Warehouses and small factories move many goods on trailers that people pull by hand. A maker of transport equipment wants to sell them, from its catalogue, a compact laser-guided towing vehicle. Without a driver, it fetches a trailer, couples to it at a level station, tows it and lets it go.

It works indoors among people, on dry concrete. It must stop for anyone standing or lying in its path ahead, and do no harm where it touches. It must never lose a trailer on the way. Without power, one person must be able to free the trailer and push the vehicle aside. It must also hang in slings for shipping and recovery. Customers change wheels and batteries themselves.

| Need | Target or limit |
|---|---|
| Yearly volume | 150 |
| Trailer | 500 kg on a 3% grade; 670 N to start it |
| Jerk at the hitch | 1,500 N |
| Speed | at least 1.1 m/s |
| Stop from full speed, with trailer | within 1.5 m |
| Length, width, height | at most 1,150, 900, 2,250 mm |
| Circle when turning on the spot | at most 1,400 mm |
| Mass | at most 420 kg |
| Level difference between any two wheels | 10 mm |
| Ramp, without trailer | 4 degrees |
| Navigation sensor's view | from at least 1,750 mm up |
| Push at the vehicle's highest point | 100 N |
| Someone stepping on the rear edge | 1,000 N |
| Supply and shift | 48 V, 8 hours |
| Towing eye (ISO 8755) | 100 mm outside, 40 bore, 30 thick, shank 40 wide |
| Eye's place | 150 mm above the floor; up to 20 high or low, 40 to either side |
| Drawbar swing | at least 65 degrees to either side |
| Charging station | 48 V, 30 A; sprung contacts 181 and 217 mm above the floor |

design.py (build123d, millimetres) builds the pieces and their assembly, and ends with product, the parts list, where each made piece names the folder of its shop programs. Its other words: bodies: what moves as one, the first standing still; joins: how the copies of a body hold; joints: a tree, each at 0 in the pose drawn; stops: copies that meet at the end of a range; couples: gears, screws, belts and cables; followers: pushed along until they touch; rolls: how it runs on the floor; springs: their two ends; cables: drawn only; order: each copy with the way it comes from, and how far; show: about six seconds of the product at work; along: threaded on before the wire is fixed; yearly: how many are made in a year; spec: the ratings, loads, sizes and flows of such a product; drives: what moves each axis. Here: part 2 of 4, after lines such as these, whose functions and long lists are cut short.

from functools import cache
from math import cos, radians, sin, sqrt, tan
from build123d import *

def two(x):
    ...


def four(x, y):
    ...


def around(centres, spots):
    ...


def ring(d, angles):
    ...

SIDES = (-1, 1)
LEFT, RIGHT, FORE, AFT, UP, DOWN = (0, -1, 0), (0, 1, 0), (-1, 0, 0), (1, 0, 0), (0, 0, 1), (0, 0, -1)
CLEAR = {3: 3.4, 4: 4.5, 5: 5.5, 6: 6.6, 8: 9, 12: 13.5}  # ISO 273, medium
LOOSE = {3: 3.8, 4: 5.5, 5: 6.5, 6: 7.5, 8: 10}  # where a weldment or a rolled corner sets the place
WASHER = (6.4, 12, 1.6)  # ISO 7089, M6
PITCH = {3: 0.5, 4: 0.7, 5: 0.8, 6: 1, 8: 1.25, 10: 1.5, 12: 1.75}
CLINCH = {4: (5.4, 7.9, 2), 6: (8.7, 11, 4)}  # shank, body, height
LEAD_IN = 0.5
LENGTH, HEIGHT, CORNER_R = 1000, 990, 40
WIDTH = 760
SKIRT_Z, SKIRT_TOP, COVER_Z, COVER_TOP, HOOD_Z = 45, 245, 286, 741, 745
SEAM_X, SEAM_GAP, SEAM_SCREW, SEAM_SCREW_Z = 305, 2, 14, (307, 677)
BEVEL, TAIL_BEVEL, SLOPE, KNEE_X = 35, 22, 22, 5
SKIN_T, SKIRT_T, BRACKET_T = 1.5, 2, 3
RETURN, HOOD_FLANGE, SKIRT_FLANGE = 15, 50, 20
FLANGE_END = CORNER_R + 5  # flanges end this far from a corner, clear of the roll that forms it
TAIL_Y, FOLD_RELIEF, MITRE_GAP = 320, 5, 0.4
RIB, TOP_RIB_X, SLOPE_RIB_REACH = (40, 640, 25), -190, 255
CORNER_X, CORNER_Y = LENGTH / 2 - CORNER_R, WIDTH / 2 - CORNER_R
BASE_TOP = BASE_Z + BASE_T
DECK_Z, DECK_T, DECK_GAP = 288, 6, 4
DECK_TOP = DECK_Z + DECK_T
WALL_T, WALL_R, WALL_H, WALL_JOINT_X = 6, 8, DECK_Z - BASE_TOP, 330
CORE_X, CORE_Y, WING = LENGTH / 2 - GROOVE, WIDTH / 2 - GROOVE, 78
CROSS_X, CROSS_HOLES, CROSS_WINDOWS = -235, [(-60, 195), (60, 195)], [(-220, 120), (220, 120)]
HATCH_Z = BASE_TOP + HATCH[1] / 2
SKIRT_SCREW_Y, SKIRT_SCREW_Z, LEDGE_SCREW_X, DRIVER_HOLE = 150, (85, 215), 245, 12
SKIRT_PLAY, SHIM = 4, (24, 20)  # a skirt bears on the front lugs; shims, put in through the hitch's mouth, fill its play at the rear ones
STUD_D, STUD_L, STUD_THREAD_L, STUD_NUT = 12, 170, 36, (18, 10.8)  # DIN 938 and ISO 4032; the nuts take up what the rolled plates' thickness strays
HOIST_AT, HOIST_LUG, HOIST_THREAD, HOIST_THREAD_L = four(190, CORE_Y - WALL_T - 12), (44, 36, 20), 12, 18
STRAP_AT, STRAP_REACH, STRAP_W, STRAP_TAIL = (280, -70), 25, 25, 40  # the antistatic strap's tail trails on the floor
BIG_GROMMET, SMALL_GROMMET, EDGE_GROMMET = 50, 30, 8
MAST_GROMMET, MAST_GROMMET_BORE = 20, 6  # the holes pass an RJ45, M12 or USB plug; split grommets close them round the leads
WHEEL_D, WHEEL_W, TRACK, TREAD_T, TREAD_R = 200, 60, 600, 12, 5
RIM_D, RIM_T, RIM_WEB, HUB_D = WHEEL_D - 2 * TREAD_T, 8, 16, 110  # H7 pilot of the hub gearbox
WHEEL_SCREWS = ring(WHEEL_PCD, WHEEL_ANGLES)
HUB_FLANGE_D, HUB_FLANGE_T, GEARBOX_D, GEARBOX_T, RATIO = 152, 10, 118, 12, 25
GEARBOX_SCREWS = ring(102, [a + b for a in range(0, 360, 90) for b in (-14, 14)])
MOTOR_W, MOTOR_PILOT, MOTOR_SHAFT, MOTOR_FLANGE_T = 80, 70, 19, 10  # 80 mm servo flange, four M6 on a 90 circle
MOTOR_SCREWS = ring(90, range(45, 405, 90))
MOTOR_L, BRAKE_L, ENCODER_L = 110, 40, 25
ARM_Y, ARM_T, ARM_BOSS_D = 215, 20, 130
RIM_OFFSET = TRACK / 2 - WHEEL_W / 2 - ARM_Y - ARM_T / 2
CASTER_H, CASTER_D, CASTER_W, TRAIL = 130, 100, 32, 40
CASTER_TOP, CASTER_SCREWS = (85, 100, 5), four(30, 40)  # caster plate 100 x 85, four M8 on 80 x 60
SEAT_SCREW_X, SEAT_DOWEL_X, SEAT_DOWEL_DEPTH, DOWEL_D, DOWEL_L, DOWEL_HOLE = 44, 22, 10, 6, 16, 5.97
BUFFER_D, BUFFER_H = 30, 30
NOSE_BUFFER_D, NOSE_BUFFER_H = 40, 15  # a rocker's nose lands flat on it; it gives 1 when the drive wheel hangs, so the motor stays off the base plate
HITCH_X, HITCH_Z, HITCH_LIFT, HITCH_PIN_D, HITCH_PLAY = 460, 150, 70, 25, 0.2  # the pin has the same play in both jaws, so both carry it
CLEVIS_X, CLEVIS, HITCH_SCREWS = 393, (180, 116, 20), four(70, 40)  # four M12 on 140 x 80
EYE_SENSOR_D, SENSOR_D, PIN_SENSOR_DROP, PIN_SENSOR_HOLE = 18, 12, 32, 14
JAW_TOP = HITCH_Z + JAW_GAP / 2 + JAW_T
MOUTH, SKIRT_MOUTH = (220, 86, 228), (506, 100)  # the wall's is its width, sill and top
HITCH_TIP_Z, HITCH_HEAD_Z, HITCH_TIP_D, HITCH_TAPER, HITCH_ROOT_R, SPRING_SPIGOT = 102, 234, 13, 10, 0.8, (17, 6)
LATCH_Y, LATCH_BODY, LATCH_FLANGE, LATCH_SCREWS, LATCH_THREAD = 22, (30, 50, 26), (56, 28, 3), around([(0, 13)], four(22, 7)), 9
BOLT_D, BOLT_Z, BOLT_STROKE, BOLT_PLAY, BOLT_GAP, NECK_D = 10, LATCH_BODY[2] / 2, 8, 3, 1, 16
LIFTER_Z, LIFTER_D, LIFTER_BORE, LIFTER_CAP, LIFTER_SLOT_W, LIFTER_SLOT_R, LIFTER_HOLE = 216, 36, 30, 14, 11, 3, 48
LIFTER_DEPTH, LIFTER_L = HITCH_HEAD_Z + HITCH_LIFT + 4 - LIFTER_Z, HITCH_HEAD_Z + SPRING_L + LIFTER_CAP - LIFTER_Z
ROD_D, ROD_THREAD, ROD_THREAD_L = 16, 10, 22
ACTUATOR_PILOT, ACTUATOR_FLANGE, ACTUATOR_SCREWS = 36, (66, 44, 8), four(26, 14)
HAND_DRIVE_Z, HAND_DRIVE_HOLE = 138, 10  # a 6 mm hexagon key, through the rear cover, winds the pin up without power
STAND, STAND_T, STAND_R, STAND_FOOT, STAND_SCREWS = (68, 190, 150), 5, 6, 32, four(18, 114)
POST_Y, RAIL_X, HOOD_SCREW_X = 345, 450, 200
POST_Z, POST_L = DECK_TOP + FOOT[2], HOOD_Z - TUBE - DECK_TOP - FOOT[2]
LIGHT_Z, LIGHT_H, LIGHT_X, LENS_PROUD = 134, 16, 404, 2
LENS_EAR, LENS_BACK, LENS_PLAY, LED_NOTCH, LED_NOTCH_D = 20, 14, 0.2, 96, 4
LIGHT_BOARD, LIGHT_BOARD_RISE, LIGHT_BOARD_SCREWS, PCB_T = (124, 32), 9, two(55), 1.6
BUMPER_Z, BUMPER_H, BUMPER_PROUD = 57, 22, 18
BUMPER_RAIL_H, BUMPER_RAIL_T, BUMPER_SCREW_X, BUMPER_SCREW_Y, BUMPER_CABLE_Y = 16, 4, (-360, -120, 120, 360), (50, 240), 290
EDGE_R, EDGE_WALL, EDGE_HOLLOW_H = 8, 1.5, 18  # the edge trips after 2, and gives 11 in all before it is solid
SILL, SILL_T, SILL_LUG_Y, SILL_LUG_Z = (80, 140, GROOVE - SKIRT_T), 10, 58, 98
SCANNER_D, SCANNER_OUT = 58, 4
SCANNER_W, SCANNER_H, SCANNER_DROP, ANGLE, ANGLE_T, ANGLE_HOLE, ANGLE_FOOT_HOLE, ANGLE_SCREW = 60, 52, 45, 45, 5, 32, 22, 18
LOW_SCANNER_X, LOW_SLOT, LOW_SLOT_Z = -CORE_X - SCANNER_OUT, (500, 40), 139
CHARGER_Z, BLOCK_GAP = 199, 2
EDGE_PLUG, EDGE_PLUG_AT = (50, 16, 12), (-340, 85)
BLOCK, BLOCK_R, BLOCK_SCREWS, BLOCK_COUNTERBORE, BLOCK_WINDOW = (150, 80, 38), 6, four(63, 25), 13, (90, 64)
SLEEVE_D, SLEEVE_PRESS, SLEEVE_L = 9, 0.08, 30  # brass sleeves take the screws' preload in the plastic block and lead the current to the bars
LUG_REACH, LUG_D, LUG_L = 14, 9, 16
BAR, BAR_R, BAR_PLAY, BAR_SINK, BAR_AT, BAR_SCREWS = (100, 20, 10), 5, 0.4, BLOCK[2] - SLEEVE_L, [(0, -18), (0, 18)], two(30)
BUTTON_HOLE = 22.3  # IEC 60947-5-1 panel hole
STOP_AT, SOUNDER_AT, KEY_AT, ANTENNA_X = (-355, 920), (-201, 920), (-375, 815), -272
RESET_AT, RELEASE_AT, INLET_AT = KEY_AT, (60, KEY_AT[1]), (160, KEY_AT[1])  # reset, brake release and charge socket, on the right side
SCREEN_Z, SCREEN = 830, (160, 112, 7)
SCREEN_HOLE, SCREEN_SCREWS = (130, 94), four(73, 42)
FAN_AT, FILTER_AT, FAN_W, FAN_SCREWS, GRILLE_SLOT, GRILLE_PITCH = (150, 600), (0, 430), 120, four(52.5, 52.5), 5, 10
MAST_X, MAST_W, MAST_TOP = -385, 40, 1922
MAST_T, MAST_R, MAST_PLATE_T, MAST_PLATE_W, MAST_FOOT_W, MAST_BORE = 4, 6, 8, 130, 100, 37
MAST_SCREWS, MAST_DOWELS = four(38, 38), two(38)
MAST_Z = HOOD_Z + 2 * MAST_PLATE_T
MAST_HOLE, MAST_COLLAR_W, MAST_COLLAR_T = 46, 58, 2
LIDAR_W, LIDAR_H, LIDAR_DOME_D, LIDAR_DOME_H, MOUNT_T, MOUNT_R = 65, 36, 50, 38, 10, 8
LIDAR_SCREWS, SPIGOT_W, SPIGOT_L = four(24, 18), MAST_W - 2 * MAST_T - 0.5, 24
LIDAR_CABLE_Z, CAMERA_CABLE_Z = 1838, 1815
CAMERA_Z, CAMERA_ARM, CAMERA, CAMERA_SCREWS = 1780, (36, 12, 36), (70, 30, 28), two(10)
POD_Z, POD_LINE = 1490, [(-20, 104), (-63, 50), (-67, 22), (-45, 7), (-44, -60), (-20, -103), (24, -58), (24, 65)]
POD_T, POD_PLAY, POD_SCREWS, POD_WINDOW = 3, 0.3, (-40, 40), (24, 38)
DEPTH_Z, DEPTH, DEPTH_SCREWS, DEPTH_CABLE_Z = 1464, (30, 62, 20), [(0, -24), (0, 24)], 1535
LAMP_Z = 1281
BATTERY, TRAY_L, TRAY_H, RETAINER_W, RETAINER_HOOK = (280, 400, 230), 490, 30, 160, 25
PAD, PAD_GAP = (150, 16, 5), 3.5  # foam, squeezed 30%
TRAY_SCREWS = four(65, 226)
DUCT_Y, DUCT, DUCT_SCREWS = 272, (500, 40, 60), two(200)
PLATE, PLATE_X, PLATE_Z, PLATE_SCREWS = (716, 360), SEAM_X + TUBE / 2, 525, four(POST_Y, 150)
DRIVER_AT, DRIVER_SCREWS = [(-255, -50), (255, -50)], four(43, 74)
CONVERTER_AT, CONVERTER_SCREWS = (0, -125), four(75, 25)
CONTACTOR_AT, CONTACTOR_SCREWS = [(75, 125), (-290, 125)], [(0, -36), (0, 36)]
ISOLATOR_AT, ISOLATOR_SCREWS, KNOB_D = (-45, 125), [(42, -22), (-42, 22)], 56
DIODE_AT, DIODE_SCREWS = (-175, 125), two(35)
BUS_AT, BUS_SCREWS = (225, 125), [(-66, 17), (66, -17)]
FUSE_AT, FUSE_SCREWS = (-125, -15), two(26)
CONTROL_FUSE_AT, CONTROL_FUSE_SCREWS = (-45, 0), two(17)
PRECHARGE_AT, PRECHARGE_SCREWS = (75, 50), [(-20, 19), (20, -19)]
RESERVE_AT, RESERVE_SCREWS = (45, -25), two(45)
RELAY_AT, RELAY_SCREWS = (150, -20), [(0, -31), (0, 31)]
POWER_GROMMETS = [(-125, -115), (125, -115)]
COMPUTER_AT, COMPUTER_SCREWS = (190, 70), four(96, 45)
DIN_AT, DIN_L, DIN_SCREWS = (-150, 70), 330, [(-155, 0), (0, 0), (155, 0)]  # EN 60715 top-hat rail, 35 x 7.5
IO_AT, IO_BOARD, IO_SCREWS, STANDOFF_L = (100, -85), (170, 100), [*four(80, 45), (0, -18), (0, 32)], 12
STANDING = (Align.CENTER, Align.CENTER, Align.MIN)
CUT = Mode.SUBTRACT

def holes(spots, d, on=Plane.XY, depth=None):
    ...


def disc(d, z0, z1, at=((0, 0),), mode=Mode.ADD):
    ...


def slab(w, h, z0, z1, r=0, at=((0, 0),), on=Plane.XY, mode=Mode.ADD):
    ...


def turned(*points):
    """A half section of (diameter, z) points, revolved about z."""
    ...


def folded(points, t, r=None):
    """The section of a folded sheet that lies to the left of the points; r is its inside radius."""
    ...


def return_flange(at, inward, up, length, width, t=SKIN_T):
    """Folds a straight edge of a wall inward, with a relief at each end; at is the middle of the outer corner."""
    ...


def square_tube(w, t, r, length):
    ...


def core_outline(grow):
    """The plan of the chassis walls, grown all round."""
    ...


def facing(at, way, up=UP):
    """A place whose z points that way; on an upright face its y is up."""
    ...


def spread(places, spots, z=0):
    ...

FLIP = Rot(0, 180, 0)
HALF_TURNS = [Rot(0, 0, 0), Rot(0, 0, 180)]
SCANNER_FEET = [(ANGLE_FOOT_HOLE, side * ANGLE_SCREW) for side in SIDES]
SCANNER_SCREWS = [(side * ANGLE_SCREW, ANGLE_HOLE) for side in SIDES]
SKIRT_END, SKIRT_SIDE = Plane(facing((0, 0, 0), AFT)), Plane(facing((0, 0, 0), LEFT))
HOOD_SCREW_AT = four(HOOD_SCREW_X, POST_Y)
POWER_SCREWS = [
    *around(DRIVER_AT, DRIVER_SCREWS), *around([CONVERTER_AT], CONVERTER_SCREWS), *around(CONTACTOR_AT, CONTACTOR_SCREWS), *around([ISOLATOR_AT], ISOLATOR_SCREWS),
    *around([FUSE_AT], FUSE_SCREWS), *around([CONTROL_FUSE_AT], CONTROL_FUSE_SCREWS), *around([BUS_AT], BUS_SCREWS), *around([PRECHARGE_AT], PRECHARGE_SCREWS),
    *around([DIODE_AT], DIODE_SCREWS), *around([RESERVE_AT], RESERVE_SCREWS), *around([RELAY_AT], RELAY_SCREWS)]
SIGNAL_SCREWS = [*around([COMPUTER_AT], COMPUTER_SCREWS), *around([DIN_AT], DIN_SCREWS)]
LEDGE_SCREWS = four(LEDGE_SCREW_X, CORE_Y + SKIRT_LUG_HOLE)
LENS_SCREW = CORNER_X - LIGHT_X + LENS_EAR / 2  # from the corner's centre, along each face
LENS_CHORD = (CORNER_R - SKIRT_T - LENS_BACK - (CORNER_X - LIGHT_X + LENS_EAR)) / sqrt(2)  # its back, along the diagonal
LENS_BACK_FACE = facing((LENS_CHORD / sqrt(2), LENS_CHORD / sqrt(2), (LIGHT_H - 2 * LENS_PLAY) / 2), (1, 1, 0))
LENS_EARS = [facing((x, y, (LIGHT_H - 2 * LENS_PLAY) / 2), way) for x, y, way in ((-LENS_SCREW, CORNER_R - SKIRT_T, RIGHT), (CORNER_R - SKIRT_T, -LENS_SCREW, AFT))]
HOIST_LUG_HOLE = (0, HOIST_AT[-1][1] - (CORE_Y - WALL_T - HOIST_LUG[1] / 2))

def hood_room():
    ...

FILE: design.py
def make_hood_wall():
    with BuildPart() as wall:
        for face in hood_room().faces():
            if abs(face.normal_at().Z) < 1e-6:
                thicken(face, SKIN_T)
        slab(2 * CORNER_R, 2 * TAIL_Y, 0, HEIGHT - HOOD_Z, at=[(LENGTH / 2, 0)], mode=CUT)
        return_flange((-LENGTH / 2, 0, 0), AFT, UP, 2 * (CORNER_Y - FLANGE_END), HOOD_FLANGE - 5)
        for side in SIDES:
            return_flange((0, side * WIDTH / 2, 0), (0, -side, 0), UP, 2 * (CORNER_X - FLANGE_END), HOOD_FLANGE)
        holes(HOOD_SCREW_AT, CLINCH[6][0])
        holes([(STOP_AT[0], STOP_AT[1] - HOOD_Z)], BUTTON_HOLE, Plane.XZ)
        holes([(x, z - HOOD_Z) for x, z in (SOUNDER_AT, KEY_AT)], BUTTON_HOLE, Plane.XZ.offset(WIDTH / 2), 2 * SKIN_T)
        holes([(x, z - HOOD_Z) for x, z in (RESET_AT, RELEASE_AT, INLET_AT)], BUTTON_HOLE, Plane.XZ.offset(SKIN_T - WIDTH / 2), 2 * SKIN_T)
        front = Plane(facing((-LENGTH / 2, 0, SCREEN_Z - HOOD_Z), FORE))
        slab(*SCREEN_HOLE, -SKIN_T, 0, 3, on=front, mode=CUT)
        holes(SCREEN_SCREWS, CLEAR[4], front, 2 * SKIN_T)
    return wall.part


def make_hood_tail():
    height = max(hood_room().faces(), key=lambda f: f.normal_at().X).bounding_box().max.Z
    with BuildPart() as tail:
        extrude(Plane.XZ * folded([(-HOOD_FLANGE, 0), (0, 0), (0, height)], SKIN_T), TAIL_Y, both=True)
    return tail.part


def make_hood_rib():
    width, length, depth = RIB
    with BuildPart() as rib:
        extrude(Plane.XZ * folded([(width / 2, -depth), (width / 2, 0), (-width / 2, 0), (-width / 2, -depth)], SKIN_T), length / 2, both=True)
    return rib.part


def skirt_plan(grow, gap=SEAM_GAP):
    """The corners of the left half of the body's plan, grown all round."""
    x, y = LENGTH / 2 + grow, WIDTH / 2 + grow
    return [(-x, -gap / 2), (-x, -y), (x, -y), (x, -gap / 2)]


def make_left_skirt():
    light = (2 * (LENGTH / 2 - LIGHT_X), 2 * (LENGTH / 2 - LIGHT_X))
    with BuildPart() as skirt:
        extrude(folded(skirt_plan(0), SKIRT_T, CORNER_R - SKIRT_T), SKIRT_TOP - SKIRT_T - SKIRT_Z, dir=UP)
        return_flange((0, -WIDTH / 2, 0), RIGHT, UP, 2 * (CORNER_X - FLANGE_END), SKIRT_FLANGE, SKIRT_T)
        slab(*light, LIGHT_Z - LIGHT_H / 2 - SKIRT_Z, LIGHT_Z + LIGHT_H / 2 - SKIRT_Z, at=[(side * LENGTH / 2, -WIDTH / 2) for side in SIDES], mode=CUT)
        holes([(side * (CORNER_X - LENS_SCREW), LIGHT_Z - SKIRT_Z) for side in SIDES], LOOSE[3], SKIRT_SIDE)
        holes([(LENS_SCREW - CORNER_Y, LIGHT_Z - SKIRT_Z)], LOOSE[3], SKIRT_END)
        holes([(x, BUMPER_Z - SKIRT_Z) for x in BUMPER_SCREW_X], LOOSE[4], SKIRT_SIDE)
        holes([(-y, BUMPER_Z - SKIRT_Z) for y in BUMPER_SCREW_Y], LOOSE[4], SKIRT_END)
        holes([(-BUMPER_CABLE_Y, BUMPER_Z - SKIRT_Z)], EDGE_GROMMET, SKIRT_END.offset(-LENGTH / 2), 2 * SKIRT_T)
        holes([(-SKIRT_SCREW_Y, z - SKIRT_Z) for z in SKIRT_SCREW_Z], LOOSE[6], SKIRT_END)
        holes([(-SILL_LUG_Y, SILL_LUG_Z - SKIRT_Z)], LOOSE[6], SKIRT_END.offset(-LENGTH / 2), 2 * SKIRT_T)
        slab(*SKIRT_MOUTH, CORNER_X, LENGTH / 2, 10, at=[(0, HITCH_Z - SKIRT_Z)], on=SKIRT_END, mode=CUT)
        slab(*LOW_SLOT, -LENGTH / 2, -CORNER_X, 10, at=[(0, LOW_SLOT_Z - SKIRT_Z)], on=SKIRT_END, mode=CUT)
        slab(BLOCK[0] + 2 * BLOCK_GAP, 2 * (CHARGER_Z - LOW_SLOT_Z), -LENGTH / 2, -CORNER_X, at=[(0, CHARGER_Z - SKIRT_Z)], on=SKIRT_END, mode=CUT)
    return skirt.part


def make_right_skirt():
    with BuildPart() as skirt:
        mirror(make_left_skirt(), Plane.XZ)
    return skirt.part


def make_skirt_ledge():
    with BuildPart() as ledge:
        slab(LENGTH, WIDTH, 0, SKIRT_T, CORNER_R)
        extrude(core_outline(SKIRT_PLAY), SKIRT_T, mode=CUT)
        holes([(side * HITCH_X, 0) for side in SIDES], LIFTER_HOLE)
        split(bisect_by=Plane.XZ.offset(SEAM_GAP / 2))
        holes(LEDGE_SCREWS[:2], LOOSE[6])
    return ledge.part


def make_bumper_rail():
    with BuildPart() as rail:
        extrude(folded(skirt_plan(BUMPER_RAIL_T), BUMPER_RAIL_T, CORNER_R), BUMPER_RAIL_H / 2, both=True)
        holes([(x, 0) for x in BUMPER_SCREW_X], 4, SKIRT_SIDE)
        holes([(-y, 0) for y in BUMPER_SCREW_Y], 4, SKIRT_END)
        holes([(-BUMPER_CABLE_Y, 0)], EDGE_GROMMET + 2, SKIRT_END)
    return rail.part


def lens_outline():
    """About the centre of the body's corner: a nose that fills the skirt's slot, and an ear behind the skirt at each end."""
    inner, outer, slot, notch = CORNER_R - SKIRT_T, CORNER_R + LENS_PROUD, LIGHT_X - CORNER_X + 3, LED_NOTCH_D + 4
    half = [(outer, slot + outer - inner), (inner, slot), (inner, -LENS_SCREW - LENS_EAR / 2), (inner - LENS_BACK, -LENS_SCREW - LENS_EAR / 2)]
    with BuildSketch() as outline:
        Polygon((outer, outer), *[(y, x) for x, y in half], *half[::-1], align=None)
        fillet(outline.vertices().sort_by_distance((outer, outer))[0], outer)
        fillet([outline.vertices().sort_by_distance(p)[0] for p in ((inner, slot), (slot, inner))], 4)
        with Locations(Rot(0, 0, 45) * Pos(LENS_CHORD + LED_NOTCH_D - notch, 0)):
            RectangleRounded(2 * notch, LED_NOTCH, LED_NOTCH_D, mode=CUT)
    return outline.sketch


LENS_THREAD = 8


def make_light_lens():
    with BuildPart() as lens:
        extrude(lens_outline(), LIGHT_H - 2 * LENS_PLAY, dir=UP)
        for place in (*LENS_EARS, *spread([LENS_BACK_FACE], LIGHT_BOARD_SCREWS)):
            holes([(0, 0)], 3, place, LENS_THREAD)
            holes([(0, 0)], 3 - PITCH[3], place, LENS_THREAD + 1.5)
    return lens.part


def make_light_board():
    with BuildPart() as board:
        slab(*LIGHT_BOARD, 0, PCB_T, 2, at=[(0, LIGHT_BOARD_RISE)])
        holes(LIGHT_BOARD_SCREWS, 3.2)
    return board.part


# Mast

MAST_FRONT_TAPS = {4: [*around([(0, CAMERA_Z - MAST_Z)], CAMERA_SCREWS), *around([(0, DEPTH_Z - MAST_Z)], DEPTH_SCREWS)], SENSOR_D: [(0, LAMP_Z - MAST_Z)]}


def make_mast_tube():
    front, back = Plane.YZ.offset(-MAST_W / 2), Plane.YZ.offset(MAST_W / 2)
    with BuildPart() as tube:
        square_tube(MAST_W, MAST_T, MAST_R, MAST_TOP - MAST_Z)
        for d, spots in MAST_FRONT_TAPS.items():
            holes(spots, d, front, 2 * MAST_T)
        holes([(0, z - MAST_Z) for z in (CAMERA_CABLE_Z, DEPTH_CABLE_Z)], MAST_GROMMET, front, 2 * MAST_T)
        holes([(0, LIDAR_CABLE_Z - MAST_Z)], MAST_GROMMET, back, 2 * MAST_T)
        holes([(0, POD_Z + z - MAST_Z) for z in POD_SCREWS], 4, Plane.XZ)
        holes([(0, MAST_TOP - SPIGOT_L / 2 - MAST_Z)], CLEAR[5], Plane.XZ)
    return tube.part


def make_mast_foot():
    with BuildPart() as foot:
        slab(MAST_FOOT_W, MAST_FOOT_W, 0, MAST_PLATE_T, 8)
        Hole(MAST_BORE / 2)
        holes(MAST_SCREWS, CLEAR[8])
        holes(MAST_DOWELS, DOWEL_D)
    return foot.part


def make_mast_collar():
    with BuildPart() as collar:
        slab(MAST_COLLAR_W, MAST_COLLAR_W, 0, MAST_COLLAR_T, 10)
        slab(MAST_W, MAST_W, 0, MAST_COLLAR_T, MAST_R, mode=CUT)
    return collar.part


def make_lidar_mount():
    with BuildPart() as mount:
        slab(LIDAR_W, LIDAR_W, 0, MOUNT_T, MOUNT_R)
        slab(SPIGOT_W, SPIGOT_W, -SPIGOT_L, 0, MAST_R)
        chamfer(mount.faces().sort_by(Axis.Z)[0].edges(), 2 * LEAD_IN)
        holes(LIDAR_SCREWS, CLEAR[3])
        holes([(0, -SPIGOT_L / 2)], 5, Plane.XZ)
    return mount.part


def make_camera_arm():
    with BuildPart() as arm:
        slab(*CAMERA_ARM[:2], 0, CAMERA_ARM[2])
        holes(CAMERA_SCREWS, CLEAR[4])
    return arm.part


def make_camera_pod():
    room = MAST_W / 2 + POD_PLAY
    with BuildPart() as pod:
        with BuildSketch(Plane.XZ) as outline:
            Polygon(*POD_LINE, align=None)
            fillet(outline.vertices(), 4)
        extrude(amount=room + POD_T, both=True)
        with BuildSketch(Plane.XZ):
            Polygon(*POD_LINE, align=None)
            offset(amount=-POD_T, kind=Kind.INTERSECTION)
            with Locations((MAST_W - room, 0)):
                Rectangle(2 * MAST_W, 300)
        extrude(amount=room, both=True, mode=CUT)
        slab(*POD_WINDOW, -2 * MAST_W, 0, 4, at=[(0, DEPTH_Z - POD_Z)], on=Plane.YZ, mode=CUT)
        holes([(0, z) for z in POD_SCREWS], CLEAR[4], Plane.XZ)
    return pod.part


# Carriers of the electrics

def make_scanner_bracket():
    with BuildPart() as bracket:
        with BuildSketch(Plane.XZ):
            Rectangle(ANGLE, ANGLE_T, align=Align.MIN)
            Rectangle(ANGLE_T, ANGLE, align=Align.MIN)
        extrude(amount=SCANNER_W / 2, both=True)
        holes(SCANNER_FEET, CLEAR[6])
        holes(SCANNER_SCREWS, CLEAR[4], Plane.YZ)
    return bracket.part


def make_battery_tray():
    x = BATTERY[0] / 2 + 2 * SKIRT_T
    with BuildPart() as tray:
        extrude(Plane.XZ * folded([(-x, TRAY_H), (-x, 0), (x, 0), (x, TRAY_H)], SKIRT_T), TRAY_L / 2, both=True)
        holes(TRAY_SCREWS, CLEAR[6])
    return tray.part


def make_battery_retainer():
    end, hook = BATTERY[1] / 2, BATTERY[2] + PAD_GAP
    with BuildPart() as retainer:
        extrude(Plane.YZ * folded([(-RETAINER_HOOK, hook), (0, hook), (0, 0), (TRAY_L / 2 - end, 0)], BRACKET_T), RETAINER_W / 2, both=True)
        with BuildSketch(), Locations(*[(x, y - end) for x, y in TRAY_SCREWS if y > 0]):
            SlotCenterToCenter(4, CLEAR[6], rotation=90)
        extrude(amount=BRACKET_T, mode=CUT)
    return retainer.part


def electrical_plate(screws):
    slab(*PLATE, -BRACKET_T, 0, 6)
    holes(PLATE_SCREWS, LOOSE[6])
    holes(screws, CLINCH[4][0])


def make_power_plate():
    with BuildPart() as plate:
        electrical_plate(POWER_SCREWS)
        holes(POWER_GROMMETS, BIG_GROMMET)
    return plate.part


def make_signal_plate():
    with BuildPart() as plate:
        electrical_plate(SIGNAL_SCREWS)
        holes(around([IO_AT], IO_SCREWS), 4.2)
    return plate.part


def make_io_board():
    with BuildPart() as board:
        slab(*IO_BOARD, 0, PCB_T, 3)
        holes(IO_SCREWS, 3.2)
    return board.part


def make_charging_block():
    with BuildPart() as block:
        slab(*BLOCK[:2], 0, BLOCK[2], BLOCK_R)
        slab(BAR[0] + BAR_PLAY, BAR[1] + BAR_PLAY, BLOCK[2] - BAR_SINK, BLOCK[2], BAR_R, at=BAR_AT, mode=CUT)
        holes([*BLOCK_SCREWS, *around(BAR_AT, BAR_SCREWS)], SLEEVE_D)
        disc(BLOCK_COUNTERBORE, SLEEVE_L, BLOCK[2], BLOCK_SCREWS, CUT)
    return block.part


def make_contact_bar():
    with BuildPart() as bar:
        slab(*BAR[:2], 0, BAR[2], BAR_R)
        chamfer(bar.faces().sort_by(Axis.Z)[-1].edges(), 2 * LEAD_IN)
        holes(BAR_SCREWS, 6)
    return bar.part


# Standard parts

def hexagon(across, z0, z1, mode=Mode.ADD):
    with BuildSketch(Plane.XY.offset(z0)) as outline:
        RegularPolygon(across / 2, 6, major_radius=False)
    extrude(outline.sketch, z1 - z0, mode=mode)


def make_cap_screw(d, length):
    head, key = {3: (5.5, 2.5), 4: (7, 3), 5: (8.5, 4), 6: (10, 5), 8: (13, 6), 12: (18, 10)}[d]  # ISO 4762
    with BuildPart() as screw:
        turned((0, -length), (d - 0.8, -length), (d, 0.4 - length), (d, 0), (head, 0), (head, 0.9 * d), (head - 0.2 * d, d), (0, d))
        hexagon(key, 0.45 * d, d, CUT)
    return screw.part


def make_button_screw(d, length):
    head, key = {3: (5.7, 2), 4: (7.6, 2.5), 5: (9.5, 3), 6: (10.5, 4)}[d]  # ISO 7380
    with BuildPart() as screw:
        with BuildSketch(Plane.XZ):
            with BuildLine():
                Polyline((0.4 * d, 0.55 * d), (0, 0.55 * d), (0, -length), (d / 2 - 0.4, -length), (d / 2, 0.4 - length), (d / 2, 0), (head / 2, 0),
                         (head / 2, 0.08 * d))
                RadiusArc((0.4 * d, 0.55 * d), (head / 2, 0.08 * d), d)
            make_face()
        revolve(axis=Axis.Z)
        hexagon(key, 0.2 * d, d, CUT)
    return screw.part


def make_set_screw(d, length):
    with BuildPart() as screw:
        turned((0, -length), (d - 1.5, -length), (d, 0.75 - length), (d, 0), (0, 0))
        hexagon(d / 2, -0.6 * d, 0, CUT)
    return screw.part


def make_ballast_stud():
    with BuildPart() as stud:
        disc(STUD_D, -STUD_D, STUD_L)
        chamfer(stud.edges().filter_by(GeomType.CIRCLE), 2 * LEAD_IN)
    return stud.part


def make_nut(d, across, height):
    with BuildPart() as nut:
        hexagon(across, 0, height)
        Hole(d / 2)
    return nut.part


def make_clinch_nut(d):
    shank, body, height = CLINCH[d]
    with BuildPart() as nut:
        turned((d, -0.9), (shank, -0.9), (shank, 0), (body, 0), (body, height), (d, height))
    return nut.part


def make_ring(bore, d, height):
    with BuildPart() as sleeve:
        disc(d, 0, height)
        Hole(bore / 2)
    return sleeve.part


def make_shim():
    with BuildPart() as shim:
        slab(*SHIM, 0, SKIRT_PLAY, 2)
        slab(CLEAR[6], SHIM[1] + CLEAR[6], 0, SKIRT_PLAY, 3, at=[(0, -SHIM[1] / 2)], mode=CUT)
    return shim.part


def make_dowel(length=DOWEL_L):
    with BuildPart() as dowel:
        disc(DOWEL_D, 0, length)
        chamfer(dowel.edges().filter_by(GeomType.CIRCLE), 0.6)
    return dowel.part


def make_grommet(hole, panel, bore=None):
    """A grommet in a panel that lies from z = 0 down."""
    lip, bore = hole + min(6, hole / 5), bore or hole - 4
    with BuildPart() as grommet:
        turned((bore, -panel - 2), (hole, -panel - 2), (lip, -panel), (hole, -panel), (hole, 0), (lip, 0), (hole, 2), (bore, 2))
    return grommet.part


def make_buffer():
    with BuildPart() as buffer:
        disc(BUFFER_D, 0, BUFFER_H - BUFFER_D / 2)
        with Locations((0, 0, BUFFER_H - BUFFER_D / 2)):
            Sphere(BUFFER_D / 2)
        disc(8, -10, 0)
    return buffer.part


def make_nose_buffer():
    with BuildPart() as buffer:
        disc(NOSE_BUFFER_D, 0, NOSE_BUFFER_H)
        disc(8, -10, 0)
    return buffer.part


def make_lifting_eye():
    bore, ring_t, collar_d, collar_h = 30, 11, 30, 12
    with BuildPart() as eye:
        turned((0, -HOIST_THREAD_L), (HOIST_THREAD - 2, -HOIST_THREAD_L), (HOIST_THREAD, 1 - HOIST_THREAD_L), (HOIST_THREAD, 0), (collar_d, 0), (collar_d, collar_h / 2),
               (2 * ring_t, collar_h), (0, collar_h))
        with Locations(Plane((0, 0, collar_h + bore / 2 + 3), z_dir=AFT)):
            Torus((bore + ring_t) / 2, ring_t / 2)
    return eye.part


# Bought units, to catalogue sizes; each socket is (where it stands on the unit, which way it opens)

PLUG_L = 8
NORTH, SOUTH, EAST, WEST, OUT, BACK = RIGHT, LEFT, AFT, FORE, UP, DOWN
SOCKETS = {
    "motor": {"power": ((0, MOTOR_W / 2 + 8, 15 - MOTOR_L), NORTH)},
    "encoder": {"signal": ((0, MOTOR_W / 2, -MOTOR_L - BRAKE_L - ENCODER_L / 2), NORTH), "safe": ((16, MOTOR_W / 2, -MOTOR_L - BRAKE_L - ENCODER_L / 2), NORTH)},
    "actuator": {"lead": ((0, 62, HAND_DRIVE_Z), NORTH)},
    "latch": {"lead": ((-LATCH_BODY[0] / 2, 38, BOLT_Z), WEST)},
    "scanner": {"system": ((20, SCANNER_W / 2, SCANNER_H / 2), NORTH)},
    "lidar": {"system": ((LIDAR_W / 2, 0, 24), EAST)},
    "depth camera": {"usb": ((0, DEPTH[1] / 2, 10), NORTH)},
    "screen": {"system": ((0, -30, -32), BACK)},
    "battery": {"plus": ((BATTERY[0] / 2, POWER_GROMMETS[0][0], 114), EAST), "minus": ((BATTERY[0] / 2, POWER_GROMMETS[1][0], 114), EAST),
                "can": ((-BATTERY[0] / 2, -100, 60), WEST)},
    "driver": {"motor": ((-18, -66, 30), SOUTH), "encoder": ((18, -66, 30), SOUTH), "control": ((-26, 66, 30), NORTH), "supply": ((0, 66, 30), NORTH),
               "link": ((26, 66, 30), NORTH), "logic": ((0, 50, 48), OUT), "brake": ((0, 20, 48), OUT)},
    "converter": {"plus": ((-45, 35, 20), NORTH), "minus": ((45, 35, 20), NORTH), "out": ((0, -35, 20), SOUTH), "key": ((-25, 35, 20), NORTH),
                  "drives": ((0, 35, 20), NORTH)},
    "contactor": {"west": ((-15, 20, 50), NORTH), "east": ((15, 20, 50), NORTH), "coil": ((0, -10, 66), OUT), "sense west": ((-26, 0, 14), WEST),
                  "sense east": ((26, 0, 14), EAST)},
    "isolator": {"in": ((-35, -18, 24), WEST), "out": ((15, 35, 50), NORTH), "charge": ((-15, 35, 50), NORTH), "controls": ((0, -35, 20), SOUTH)},
    "fuse": {"in": ((0, -41, 24), SOUTH), "out": ((0, 41, 24), NORTH)},
    "control fuse": {"in": ((0, 22, 20), NORTH), "out": ((0, -22, 20), SOUTH)},
    "diode": {"in": ((-15, 25, 30), NORTH), "out": ((15, 25, 30), NORTH), "inlet": ((0, 0, 40), OUT)},
    "bus": {"plus": ((-45, 22, 50), NORTH), "minus": ((-60, -8, 40), WEST), "left": ((-50, -22, 50), SOUTH), "right": ((30, 10, 62), OUT),
            "charge": ((-30, -22, 50), SOUTH), "controls": ((-50, -22, 20), SOUTH), "inlet": ((20, 22, 50), NORTH)},
    "reserve": {"in": ((25, -25, 48), SOUTH), "left": ((-25, 0, 60), OUT), "button": ((0, 0, 60), OUT), "right": ((25, 0, 60), OUT),
                "brakes": ((40, 15, 20), EAST)},
    "relay": {"in": ((-13, 10, 20), WEST), "left": ((0, -16, 30), OUT), "right": ((0, 0, 30), OUT), "coil": ((0, 16, 30), OUT)},
    "precharge": {"west": ((-26, 0, 14), WEST), "east": ((26, 0, 14), EAST), "control": ((0, -13, 14), SOUTH), "coil": ((0, 0, 26), OUT)},
    "computer": {"screen": ((-60, 55, 40), NORTH), "camera": ((-30, 55, 40), NORTH), "depth": ((0, 55, 40), NORTH), "network": ((-90, 20, 40), WEST),
                 "supply": ((-90, -10, 25), WEST), "can": ((-40, -55, 25), SOUTH)},
    "safety": {"left stop": ((40, 50, 70), NORTH), "right stop": ((-40, 50, 70), NORTH), "supply": ((15, 50, 25), NORTH), "network": ((40, 50, 45), NORTH),
               "front scanner": ((45, -50, 75), SOUTH), "rear scanner": ((-50, -50, 75), SOUTH), "left edge": ((22, -50, 55), SOUTH),
               "right edge": ((0, -50, 55), SOUTH), "drives": ((-37, -50, 30), SOUTH),
               "contactor": ((0, -50, 80), SOUTH), "hitch": ((45, -50, 42), SOUTH), "reset": ((-15, 50, 70), NORTH), "low scanner": ((22, -50, 78), SOUTH),
               "left speed": ((22, -50, 35), SOUTH), "right speed": ((0, -50, 35), SOUTH), "eye": ((-37, -50, 47), SOUTH), "pin": ((-22, -50, 78), SOUTH),
               "latch": ((-24, -50, 18), SOUTH), "brakes": ((-50, -50, 18), SOUTH), "inlet": ((-40, 50, 45), NORTH)},
    "switch": {"lidar": ((0, 50, 68), NORTH), "safety": ((0, 50, 45), NORTH), "supply": ((0, 50, 22), NORTH), "computer": ((0, -50, 68), SOUTH),
               "wireless": ((0, -50, 40), SOUTH)},
    "wireless": {"antenna": ((0, 50, 60), NORTH), "network": ((0, -50, 40), SOUTH)},
    "terminals": {"in": ((-15, -25, 25), SOUTH), "board": ((15, -25, 25), SOUTH), "safety": ((15, 25, 25), NORTH), "switch": ((-15, 25, 22), NORTH),
                  "computer": ((28, -10, 25), EAST)},
}


def sockets(unit, d=14):
    for at, way in SOCKETS[unit].values():
        with Locations(Plane(Vector(at) - Vector(way) * 2, z_dir=way)):
            Cylinder(d / 2, PLUG_L + 2, align=STANDING)


def flanged(unit, flange, body, screws):
    slab(*flange, 0, 3, 3)
    slab(*body[:2], 0, body[2], 3)
    holes(screws, CLEAR[4])
    sockets(unit)


def fins(w, h, z, depth, count):
    slab(w / count / 2, h, z - depth, z, at=[((k - (count - 1) / 2) * w / count, 0) for k in range(count)], mode=CUT)


def motor_section(z0, z1):
    slab(MOTOR_W, MOTOR_W, z0, z1, 6)
    disc(20, z0, min(z1, -MOTOR_FLANGE_T), MOTOR_SCREWS, CUT)


ROTOR_D, ROTOR_TAIL_D, ROTOR_ENDS = 42, 12, (12 - MOTOR_L, -16)


def make_motor_stator():
    with BuildPart() as stator:
        motor_section(-MOTOR_L, 0)
        disc(MOTOR_PILOT - 0.03, 0, 3)
        slab(26, 16, 2 - MOTOR_L, 28 - MOTOR_L, 2, at=[(0, MOTOR_W / 2)])
        sockets("motor", 18)
        holes(MOTOR_SCREWS, CLEAR[6])
        disc(ROTOR_D + 1, ROTOR_ENDS[0] - 0.1, ROTOR_ENDS[1] + 0.1, mode=CUT)
        Hole((MOTOR_SHAFT + 0.1) / 2)
    return stator.part


def make_motor_brake():
    with BuildPart() as brake:
        motor_section(-MOTOR_L - BRAKE_L, -MOTOR_L)
        Hole((ROTOR_TAIL_D + 0.1) / 2)
    return brake.part


def make_motor_encoder():
    front = -MOTOR_L - BRAKE_L
    with BuildPart() as encoder:
        motor_section(front - ENCODER_L, front)
        disc(ROTOR_TAIL_D + 0.1, front - 15, front, mode=CUT)
        sockets("encoder")
    return encoder.part


SHAFT_L = 35

def shaft_and_key(z0, z1, mode=Mode.ADD):
    disc(MOTOR_SHAFT, z0, z1, mode=mode)
    slab(6, 6, max(z0, z1 - 27), z1, at=[(0, KEY_TOP - 3)], mode=mode)  # DIN 6885 key, 6 x 6


def make_motor_rotor():
    with BuildPart() as rotor:
        shaft_and_key(-MOTOR_L + 0.5, SHAFT_L)
        disc(ROTOR_D, *ROTOR_ENDS)
        disc(ROTOR_TAIL_D, -MOTOR_L - BRAKE_L - 14, ROTOR_ENDS[0])
    return rotor.part


CLAMP_D, SUN_D, SUN_END, SPINDLE_D, SPINDLE_END = 40, 16, 90, 80, 85
KEY_TOP, SET_SCREW_Z, SET_SCREW_L, KEY_HOLE = MOTOR_SHAFT / 2 + 2.5, 6, 8, 6  # the input stays in the gearbox; its set screw is reached from above


def make_gearbox_housing():
    neck = RIM_OFFSET - HUB_FLANGE_T - 0.1
    with BuildPart() as housing:
        turned((CLAMP_D + 1, -6.1), (30, -6.1), (30, -8), (MOTOR_PILOT - 0.03, -8), (MOTOR_PILOT - 0.03, 0), (GEARBOX_D, 0), (GEARBOX_D, GEARBOX_T), (96, GEARBOX_T), (96, neck),
               (SPINDLE_D, neck),
               (SPINDLE_D, SPINDLE_END), (SUN_D + 0.1, SPINDLE_END), (SUN_D + 0.1, 25.1), (CLAMP_D + 1, 25.1))
        holes(GEARBOX_SCREWS, 8)
        holes([(0, SET_SCREW_Z)], KEY_HOLE, Plane.XZ, GEARBOX_D / 2)
    return housing.part


def make_gearbox_hub():
    back, end = RIM_OFFSET - HUB_FLANGE_T, RIM_OFFSET + WHEEL_W - 4
    with BuildPart() as hub:
        turned((SPINDLE_D + 0.1, back), (HUB_FLANGE_D, back), (HUB_FLANGE_D, RIM_OFFSET), (HUB_D - 0.04, RIM_OFFSET), (HUB_D - 0.04, end - 3), (HUB_D - 6, end),
               (0, end),
               (0, SUN_END + 0.5), (SUN_D + 1, SUN_END + 0.5), (SUN_D + 1, SPINDLE_END + 0.1), (SPINDLE_D + 0.1, SPINDLE_END + 0.1))
        holes(WHEEL_SCREWS, 8)
    return hub.part


def make_gearbox_input():
    with BuildPart() as sun:
        disc(CLAMP_D, -6, 25)
        disc(SUN_D, 25, SUN_END)
        shaft_and_key(-6, SHAFT_L - ARM_T + 1, CUT)
        holes([(0, SET_SCREW_Z)], 5, Plane.XZ.offset(-CLAMP_D / 2), 10)
    return sun.part


CROWN_D, CROWN_Z, KINGPIN_D, CASTER_AXLE_D, CASTER_AXLE_Z = 66, (-24, -12), 20, 12, CASTER_D / 2 - CASTER_H


def make_caster_top():
    with BuildPart() as top:
        slab(*CASTER_TOP[:2], -CASTER_TOP[2], 0, 10)
        holes(CASTER_SCREWS, CLEAR[8])
        turned((0, 0), (CROWN_D + 4, 0), (CROWN_D + 4, CROWN_Z[1]), (KINGPIN_D, CROWN_Z[1]), (KINGPIN_D, CROWN_Z[0] - 0.1), (28, CROWN_Z[0] - 0.1),
               (28, CROWN_Z[0] - 3), (0, CROWN_Z[0] - 3))
    return top.part


def make_caster_fork():
    with BuildPart() as fork:
        with BuildSketch(Plane.XZ) as leg:
            Polygon((-24, CROWN_Z[0] + 2), (-20, -50), (TRAIL - 12, CASTER_AXLE_Z - 16), (TRAIL + 22, CASTER_AXLE_Z - 12), (24, CROWN_Z[0] + 2), align=None)
            fillet(leg.vertices().sort_by(Axis.Y)[:3], 12)
        extrude(amount=CASTER_W / 2 + 6, both=True)
        extrude(leg.sketch, CASTER_W / 2 + 2, both=True, mode=CUT)
        disc(CROWN_D, CROWN_Z[0], CROWN_Z[1] - 0.05)
        Hole((KINGPIN_D + 0.1) / 2)
        with Locations(Pos(TRAIL, 0, CASTER_AXLE_Z) * Rot(90, 0, 0)):
            Cylinder(CASTER_AXLE_D / 2, CASTER_W + 12)
            with Locations(*[(0, 0, side * (CASTER_W / 2 + 8)) for side in SIDES]):
                Cylinder(9, 4)
    return fork.part


def make_caster_wheel():
    with BuildPart() as wheel:
        Cylinder(CASTER_D / 2, CASTER_W)
        fillet(wheel.edges().filter_by(GeomType.CIRCLE), 5)
        Cylinder(16, CASTER_W + 3.8)
        Hole((CASTER_AXLE_D + 0.1) / 2)
    return wheel.part


ROD_Z, PISTON_D, PISTON_Z = LIFTER_Z + LIFTER_L - LIFTER_CAP + 1 + ROD_THREAD_L - DECK_TOP - STAND[2], 26, (10, 30)


def make_actuator_case():
    with BuildPart() as case:
        slab(*ACTUATOR_FLANGE[:2], 0, ACTUATOR_FLANGE[2], 5)
        disc(ACTUATOR_PILOT, -STAND_T, 120)
        slab(40, 82, 120, 155, 10, at=[(0, 21)])
        disc(36, 55, 120, [(0, 40)])
        with BuildSketch(Plane.YZ.offset(20)), Locations((0, HAND_DRIVE_Z)):
            RegularPolygon(3, 6, major_radius=False)
        extrude(amount=-8, mode=CUT)
        holes(ACTUATOR_SCREWS, CLEAR[5], depth=ACTUATOR_FLANGE[2])
        disc(ROD_D + 0.1, -STAND_T, PISTON_Z[0], mode=CUT)
        disc(PISTON_D + 0.1, PISTON_Z[0], PISTON_Z[1] + HITCH_LIFT, mode=CUT)
        sockets("actuator")
    return case.part


def make_actuator_rod():
    with BuildPart() as rod:
        disc(ROD_THREAD, ROD_Z - ROD_THREAD_L, ROD_Z)
        disc(ROD_D, ROD_Z, PISTON_Z[0])
        disc(PISTON_D, *PISTON_Z)
    return rod.part


BOLT_TIP, ARMATURE_D, ARMATURE_ENDS = NECK_D / 2 + BOLT_GAP - LATCH_Y, 16, (16, 36)
BOLT_AXIS = facing((0, 0, BOLT_Z), RIGHT)


def make_latch_case():
    width, length, height = LATCH_BODY
    with BuildPart() as case:
        slab(*LATCH_FLANGE[:2], 0, LATCH_FLANGE[2], 3, at=[(0, LATCH_FLANGE[1] / 2)])
        slab(width, length, 0, height, 2, at=[(0, length / 2)])
        holes(LATCH_SCREWS, CLEAR[4])
        with Locations(BOLT_AXIS):
            disc(BOLT_D + 0.1, 0, length, mode=CUT)
            disc(ARMATURE_D + 0.1, ARMATURE_ENDS[0], ARMATURE_ENDS[1] + BOLT_STROKE, mode=CUT)
        sockets("latch", 10)
    return case.part


def make_latch_bolt():
    knob = LATCH_BODY[1] + 6
    with BuildPart() as bolt:
        turned((0, BOLT_TIP), (BOLT_D - 2 * LEAD_IN, BOLT_TIP), (BOLT_D, BOLT_TIP + LEAD_IN), (BOLT_D, knob), (18, knob), (18, knob + 4), (16, knob + 5), (0, knob + 5))
        disc(ARMATURE_D, *ARMATURE_ENDS)
    return bolt.part


# Both are flush types. The eye's lies 0.5 under the clevis plate's face, 2 from the eye when that is home and 5 when it is pulled; the pin's is 1.5 from its shank
EYE_SENSOR_L, EYE_SENSOR_FACE = 60, CLEVIS[2] - 0.5
PIN_SENSOR_L, PIN_SENSOR_FACE = 70, HITCH_X - CLEVIS_X - HITCH_PIN_D / 2 - 1.5


def make_sensor(d, length):
    with BuildPart() as sensor:
        disc(d, -length, 0)
        chamfer(sensor.edges().filter_by(GeomType.CIRCLE), 0.8)
    return sensor.part


def make_edge_plug():
    length, width, height = EDGE_PLUG
    with BuildPart() as plug:
        slab(length / 2, width, 0, height / 2, 2)
        with Locations(Plane((0, 0, height / 2 + 1), z_dir=AFT)):
            Cylinder(height / 2 - 1, length)
    return plug.part


def edge_hollow():
    with BuildSketch() as hollow:
        with Locations((BUMPER_RAIL_T + EDGE_WALL, 0)):
            Rectangle(BUMPER_PROUD - BUMPER_RAIL_T - 2 * EDGE_WALL, EDGE_HOLLOW_H, align=(Align.MIN, Align.CENTER))
        fillet(hollow.vertices().group_by(Axis.X)[-1], EDGE_R - EDGE_WALL)
    return hollow.sketch


def make_safety_edge():
    z, rail = BUMPER_H / 2, BUMPER_RAIL_H / 2
    with BuildPart() as edge:
        with BuildLine() as path:
            FilletPolyline(*skirt_plan(0), radius=CORNER_R)
        with BuildSketch(Plane((-LENGTH / 2, -SEAM_GAP / 2, 0), x_dir=FORE, z_dir=RIGHT)) as section:
            Rectangle(BUMPER_PROUD, 2 * z, align=(Align.MIN, Align.CENTER))
            fillet(section.vertices().group_by(Axis.X)[-1], EDGE_R)
            Rectangle(2 * BUMPER_RAIL_T, 2 * rail, mode=CUT)
            add(edge_hollow(), mode=CUT)
        sweep(path=path.line)
    return edge.part


def make_floor_strap():
    x = -STRAP_REACH - BRACKET_T / 2
    with BuildPart() as strap:
        extrude(Plane.XZ * folded([(12, BRACKET_T), (x, BRACKET_T), (x, -BASE_TOP), (x + STRAP_TAIL, -BASE_TOP)], BRACKET_T, 1), STRAP_W / 2, both=True)
        Hole(CLEAR[5] / 2)
    return strap.part


def make_scanner():
    with BuildPart() as scanner:
        with BuildSketch() as plan:
            Rectangle(SCANNER_W, SCANNER_W)
            fillet(plan.vertices().group_by(Axis.X)[-1], 5)
            fillet(plan.vertices().group_by(Axis.X)[0], SCANNER_D / 2)
        extrude(amount=SCANNER_H)
        turned((0, 0), (SCANNER_D, 0), (SCANNER_D, -14), (SCANNER_D - 4, 3 - SCANNER_DROP), (SCANNER_D - 10, -SCANNER_DROP), (0, -SCANNER_DROP))
        holes(SCANNER_SCREWS, 4, Plane.YZ.offset(SCANNER_W / 2), 8)
        sockets("scanner")
    return scanner.part


def make_lidar_base():
    with BuildPart() as base:
        slab(LIDAR_W, LIDAR_W, 0, LIDAR_H, MOUNT_R)
        with BuildSketch() as grooves, GridLocations(6, LIDAR_W, 7, 2):
            Rectangle(2.5, 6)
        extrude(amount=LIDAR_H - 6, mode=CUT)
        holes(LIDAR_SCREWS, 3, depth=8)
        sockets("lidar")
    return base.part


def make_lidar_dome():
    with BuildPart() as dome:
        with BuildSketch(Plane.XZ) as section:
            Rectangle(LIDAR_DOME_D / 2, LIDAR_DOME_H, align=Align.MIN)
            fillet(section.vertices().sort_by_distance((LIDAR_DOME_D, LIDAR_DOME_H))[0], LIDAR_DOME_D / 2 - 2)
        revolve(axis=Axis.Z)
        disc(LIDAR_W - 2, 0, 3)
    return dome.part


def camera_body(size, screws, lenses, sink):
    slab(*size[:2], 0, size[2], 8)
    holes(screws, CLEAR[4])
    disc(7.6, size[2] - sink, size[2], screws, CUT)
    disc(11, size[2] - 1.5, size[2], lenses, CUT)


def make_camera():
    with BuildPart() as camera:
        camera_body(CAMERA, CAMERA_SCREWS, two(24), 8)
    return camera.part


def make_depth_camera():
    with BuildPart() as camera:
        camera_body(DEPTH, DEPTH_SCREWS, [(0, -9), (0, 9)], 4)
        sockets("depth camera", 10)
    return camera.part


LAMP_THREAD = 6


def make_mast_lamp():
    with BuildPart() as lamp:
        turned((0, -LAMP_THREAD), (SENSOR_D, -LAMP_THREAD), (SENSOR_D, 0), (14, 0), (14, 4), (11, 4), (10, 17), (6, 20), (0, 20))
    return lamp.part


BARREL_D, BARREL_THREAD, BARREL_L = 22, 14, 34


def panel_barrel():
    turned((0, 0), (BARREL_D, 0), (BARREL_D, -BARREL_THREAD), (BARREL_D - 3, -BARREL_THREAD), (BARREL_D - 3, -BARREL_L), (0, -BARREL_L))


def make_stop_guard():
    with BuildPart() as guard:
        turned((BUTTON_HOLE, 0), (56, 0), (54, 14), (48, 14), (46, 2), (BUTTON_HOLE, 2))
    return guard.part


def make_stop_button():
    with BuildPart() as button:
        panel_barrel()
        turned((0, 0), (28, 0), (28, 10), (38, 13), (38, 19), (30, 23), (0, 24))
    return button.part


def make_sounder():
    with BuildPart() as sounder:
        panel_barrel()
        turned((0, 0), (60, 0), (60, 6), (54, 12), (0, 12))
        disc(4, 9, 12, [(0, 0), *ring(20, range(0, 360, 60)), *ring(38, range(0, 360, 30))], CUT)
    return sounder.part


def make_key_switch():
    with BuildPart() as switch:
        panel_barrel()
        turned((0, 0), (30, 0), (30, 3), (26, 6), (16, 6), (16, 8), (0, 8))
        slab(2, 10, 3, 8, mode=CUT)
    return switch.part


def make_push_button():
    with BuildPart() as button:
        panel_barrel()
        turned((0, 0), (30, 0), (30, 8), (28, 10), (23, 10), (23, 8), (0, 8))
    return button.part


def make_charge_socket():
    with BuildPart() as inlet:
        panel_barrel()
        turned((0, 0), (34, 0), (34, 3), (28, 3), (28, 13), (25, 15), (0, 15))
    return inlet.part


def make_antenna():
    with BuildPart() as antenna:
        panel_barrel()
        turned((0, 0), (60, 0), (58, 4), (50, 7), (0, 7))
    return antenna.part


def make_screen():
    with BuildPart() as screen:
        slab(*SCREEN[:2], 0, SCREEN[2], 6)
        slab(SCREEN[0] - 40, SCREEN[1] - 36, SCREEN[2] - 1, SCREEN[2], 1, mode=CUT)
        slab(SCREEN_HOLE[0] - 1, SCREEN_HOLE[1] - 1, -32, 0, 3)
        holes(SCREEN_SCREWS, 4, depth=SCREEN[2] - 1)
        sockets("screen")
    return screen.part


FAN_T, GUARD_WIRE = 25, 1.6


def make_fan():
    with BuildPart() as fan:
        slab(FAN_W, FAN_W, 0, FAN_T, 6)
        Hole(FAN_W / 2 - 3)
        disc(44, 2, FAN_T)
        with Locations((0, 0, FAN_T - 1.5)):
            Box(FAN_W - 2, 5, 3)
            Box(5, FAN_W - 2, 3)
        with Locations((0, 0, 11)), PolarLocations(37, 7):
            Box(36, 24, 1.5, rotation=(35, 0, 0))
        holes(FAN_SCREWS, 4)
    return fan.part


def make_fan_guard():
    with BuildPart() as guard:
        with BuildSketch():
            for d in range(FAN_W - 4, 20, -14):
                Circle(d / 2)
                Circle(d / 2 - GUARD_WIRE, mode=CUT)
            for angle in (-45, 45):
                Rectangle(2 * sqrt(2) * FAN_SCREWS[-1][0], GUARD_WIRE, rotation=angle)
            with Locations(*FAN_SCREWS):
                Circle(4.5)
        extrude(amount=GUARD_WIRE)
        holes(FAN_SCREWS, CLEAR[4])
    return guard.part


def make_filter():
    with BuildPart() as frame:
        slab(FAN_W, FAN_W, 0, 12, 6)
        slab(46, 46, 5, 12, 3, at=four(24.5, 24.5), mode=CUT)
        holes(FAN_SCREWS, 4)
    return frame.part


def make_battery():
    with BuildPart() as battery:
        slab(*BATTERY[:2], 0, BATTERY[2], 8)
        chamfer(battery.faces().filter_by(Axis.Z).edges(), 4)
        slab(120, 36, BATTERY[2] - 22, BATTERY[2], 8, at=[(0, side * 130) for side in SIDES], mode=CUT)
        slab(120, 12, BATTERY[2] - 8, BATTERY[2], at=[(0, side * 130) for side in SIDES])
        sockets("battery", 20)
    return battery.part


def make_servo_driver():
    with BuildPart() as driver:
        flanged("driver", (100, 160), (100, 132, 48), DRIVER_SCREWS)
        fins(90, 132, 48, 6, 9)
    return driver.part


def make_converter():
    with BuildPart() as converter:
        flanged("converter", (160, 70), (138, 70, 38), CONVERTER_SCREWS)
        fins(126, 70, 38, 6, 14)
    return converter.part


def make_contactor():
    with BuildPart() as contactor:
        slab(30, 86, 0, 3, 8)
        disc(54, 0, 66)
        holes(CONTACTOR_SCREWS, CLEAR[4])
        sockets("contactor")
    return contactor.part


def make_isolator():
    tip = LENGTH / 2 - PLATE_X - BRACKET_T - 1
    with BuildPart() as isolator:
        flanged("isolator", (96, 70), (70, 70, 70), ISOLATOR_SCREWS)
        disc(12, 70, tip - 22)
        disc(KNOB_D, tip - 22, tip)
        disc(KNOB_D - 6, tip - 14, tip, mode=CUT)
        slab(12, KNOB_D - 4, tip - 14, tip, 4)
    return isolator.part


def make_fuse_holder():
    with BuildPart() as holder:
        flanged("fuse", (62, 20), (36, 82, 36), FUSE_SCREWS)
    return holder.part


def make_control_fuse():
    with BuildPart() as holder:
        flanged("control fuse", (44, 14), (20, 44, 30), CONTROL_FUSE_SCREWS)
    return holder.part


def make_charge_diode():
    with BuildPart() as diode:
        flanged("diode", (80, 50), (60, 50, 40), DIODE_SCREWS)
    return diode.part


def make_brake_reserve():
    with BuildPart() as reserve:
        flanged("reserve", (100, 50), (80, 50, 60), RESERVE_SCREWS)
    return reserve.part


def make_brake_relay():
    with BuildPart() as relay:
        flanged("relay", (14, 72), (26, 52, 30), RELAY_SCREWS)
    return relay.part


def make_cable_lug():
    bore, palm, t = WASHER
    with BuildPart() as lug:
        disc(palm, 0, t)
        slab(LUG_REACH, LUG_D - 1, 0, t, at=[(LUG_REACH / 2, 0)])
        disc(LUG_D, 0, LUG_L, [(LUG_REACH, 0)])
        Hole(bore / 2)
    return lug.part


def make_battery_pad():
    with BuildPart() as pad:
        slab(*PAD[:2], -PAD[2], 0)
    return pad.part


def make_bus_block():
    with BuildPart() as block:
        flanged("bus", (142, 44), (120, 44, 62), BUS_SCREWS)
    return block.part


def make_precharge_unit():
    with BuildPart() as unit:
        flanged("precharge", (52, 48), (52, 26, 26), PRECHARGE_SCREWS)
    return unit.part


def make_computer():
    with BuildPart() as computer:
        flanged("computer", (204, 110), (180, 110, 60), COMPUTER_SCREWS)
        fins(168, 110, 60, 10, 14)
    return computer.part


DIN_W, DIN_H, DIN_CHANNEL = 35, 7.5, 27


def make_din_rail():
    half = [(DIN_CHANNEL / 2, 0), (DIN_CHANNEL / 2, DIN_H - 1), (DIN_W / 2, DIN_H - 1)]
    with BuildPart() as rail:
        extrude(Plane.YZ * folded([(-y, z) for y, z in half[::-1]] + half, 1, 0.8), DIN_L / 2, both=True)
        holes(DIN_SCREWS, CLEAR[4])
    return rail.part


def make_rail_unit(unit, width, height, depth):
    """A module that clips over the lips of the top-hat rail."""
    with BuildPart() as module:
        slab(width, height, 3, depth, 2)
        slab(width, DIN_W, DIN_H - 1, DIN_H, mode=CUT)
        slab(width, DIN_W - 3, 0, DIN_H, mode=CUT)
        slab(width - 8, height - 20, depth - 1, depth, 2, mode=CUT)
        sockets(unit, 12)
    return module.part


def make_wiring_duct():
    length, width, height = DUCT
    with BuildPart() as duct:
        slab(length, width, 0, height)
        slab(length, width - 4, 2, height, mode=CUT)
        slab(6, width, 14, height, at=[(x, 0) for x in range(-225, 226, 25)], mode=CUT)
        holes(DUCT_SCREWS, CLEAR[4])
    return duct.part


# Where the copies stand

CORNERS = [Pos(x, y, LIGHT_Z - LIGHT_H / 2 + LENS_PLAY) * Rot(0, 0, a) for (x, y), a in zip(four(CORNER_X, CORNER_Y), (180, 270, 90, 0))]
LIGHT_BOARDS = [corner * LENS_BACK_FACE * Pos(0, 0, -PCB_T) for corner in CORNERS]
SIDE_WALLS = [facing((0, side * (CORE_Y - WALL_T), HATCH_Z), (0, side, 0)) for side in SIDES]
HATCHES = [wall * Pos(0, 0, WALL_T) for wall in SIDE_WALLS]
CROSS_WALL = facing((CROSS_X, 0, BASE_TOP), AFT)
FRONT_LUGS, REAR_LUGS = [[facing((end * (LENGTH / 2 - SKIRT_T) - play, side * SKIRT_SCREW_Y, z), (end, 0, 0)) for side in SIDES for z in SKIRT_SCREW_Z]
                         for end, play in zip(SIDES, (0, SKIRT_PLAY))]
LEDGE_LUGS = [Pos(x, y, SKIRT_TOP - SKIRT_T) * Rot(0, 0, 90) for x, y in LEDGE_SCREWS]
SILL_LUGS = [facing((SKIRT_T - LENGTH / 2, side * SILL_LUG_Y, SILL_LUG_Z), FORE, RIGHT) for side in SIDES]
HOIST_LUGS = [Pos(x, y, DECK_Z - HOIST_LUG[2]) * HALF_TURNS[y < 0] * Pos(0, -HOIST_LUG_HOLE[1]) for x, y in HOIST_AT]
EDGE_PLUGS = [facing((EDGE_PLUG_AT[0], side * (WIDTH / 2 - SKIRT_T), EDGE_PLUG_AT[1]), (0, -side, 0)) for side in SIDES]
CLEVIS_PLATE = facing((CLEVIS_X, 0, HITCH_Z), AFT)
EYE_SENSOR, PIN_SENSOR = CLEVIS_PLATE * Pos(0, 0, EYE_SENSOR_FACE), CLEVIS_PLATE * Pos(0, -PIN_SENSOR_DROP, PIN_SENSOR_FACE)
HITCH, LIFTER, ACTUATOR_STAND = [Pos(HITCH_X, 0, z) for z in (HITCH_HEAD_Z, LIFTER_Z, DECK_TOP)]
ACTUATOR = ACTUATOR_STAND * Pos(0, 0, STAND[2])
LATCH = Pos(HITCH_X, LATCH_Y, JAW_TOP)
POSTS = [Pos(x, y, POST_Z) for x, y in four(SEAM_X, POST_Y)]
PANEL_LUGS = [facing((x, y, z), (0, y, 0)) for x, y in four(SEAM_X, WIDTH / 2 - SKIN_T) for z in SEAM_SCREW_Z]
HOOD = Pos(0, 0, HOOD_Z)
RIBS = [Pos(TOP_RIB_X, 0, HEIGHT - SKIN_T), Pos(KNEE_X, 0, HEIGHT) * Rot(0, SLOPE, 0) * Pos(SLOPE_RIB_REACH, 0, -SKIN_T)]
STOPS = [facing((STOP_AT[0], side * WIDTH / 2, STOP_AT[1]), (0, side, 0)) for side in SIDES]
SOUNDER, KEY = [facing((x, -WIDTH / 2, z), LEFT) for x, z in (SOUNDER_AT, KEY_AT)]
RESET, RELEASE, INLET = [facing((x, WIDTH / 2, z), RIGHT) for x, z in (RESET_AT, RELEASE_AT, INLET_AT)]
ANTENNA, SCREEN_FACE = Pos(ANTENNA_X, 0, HEIGHT), facing((-LENGTH / 2, 0, SCREEN_Z), FORE)
FAN = facing((LENGTH / 2 - SKIN_T, *FAN_AT), FORE)
FILTER = facing((SKIN_T - LENGTH / 2, *FILTER_AT), AFT)
CHARGER = facing((-CORE_X, 0, CHARGER_Z), FORE)
BARS = spread([CHARGER], BAR_AT, BLOCK[2] - BAR_SINK)
SLEEVES = [bar * Pos(x, y) * FLIP for bar in BARS for x, y in BAR_SCREWS] + spread([CHARGER], BLOCK_SCREWS)
CABLE_LUGS = [sleeve * Pos(0, 0, SLEEVE_L) * turn for sleeve, turn in zip(SLEEVES[1:3], HALF_TURNS)]
MAST_FOOT, LIDAR = Pos(MAST_X, 0, MAST_Z - MAST_PLATE_T), Pos(MAST_X, 0, MAST_TOP + MOUNT_T)
PACK = Pos(0, 0, DECK_TOP + SKIRT_T)
RETAINERS = [PACK * turn * Pos(0, BATTERY[1] / 2) for turn in HALF_TURNS]
POWER, SIGNAL = [facing((end * (PLATE_X + BRACKET_T), 0, PLATE_Z), (end, 0, 0)) for end in (1, -1)]
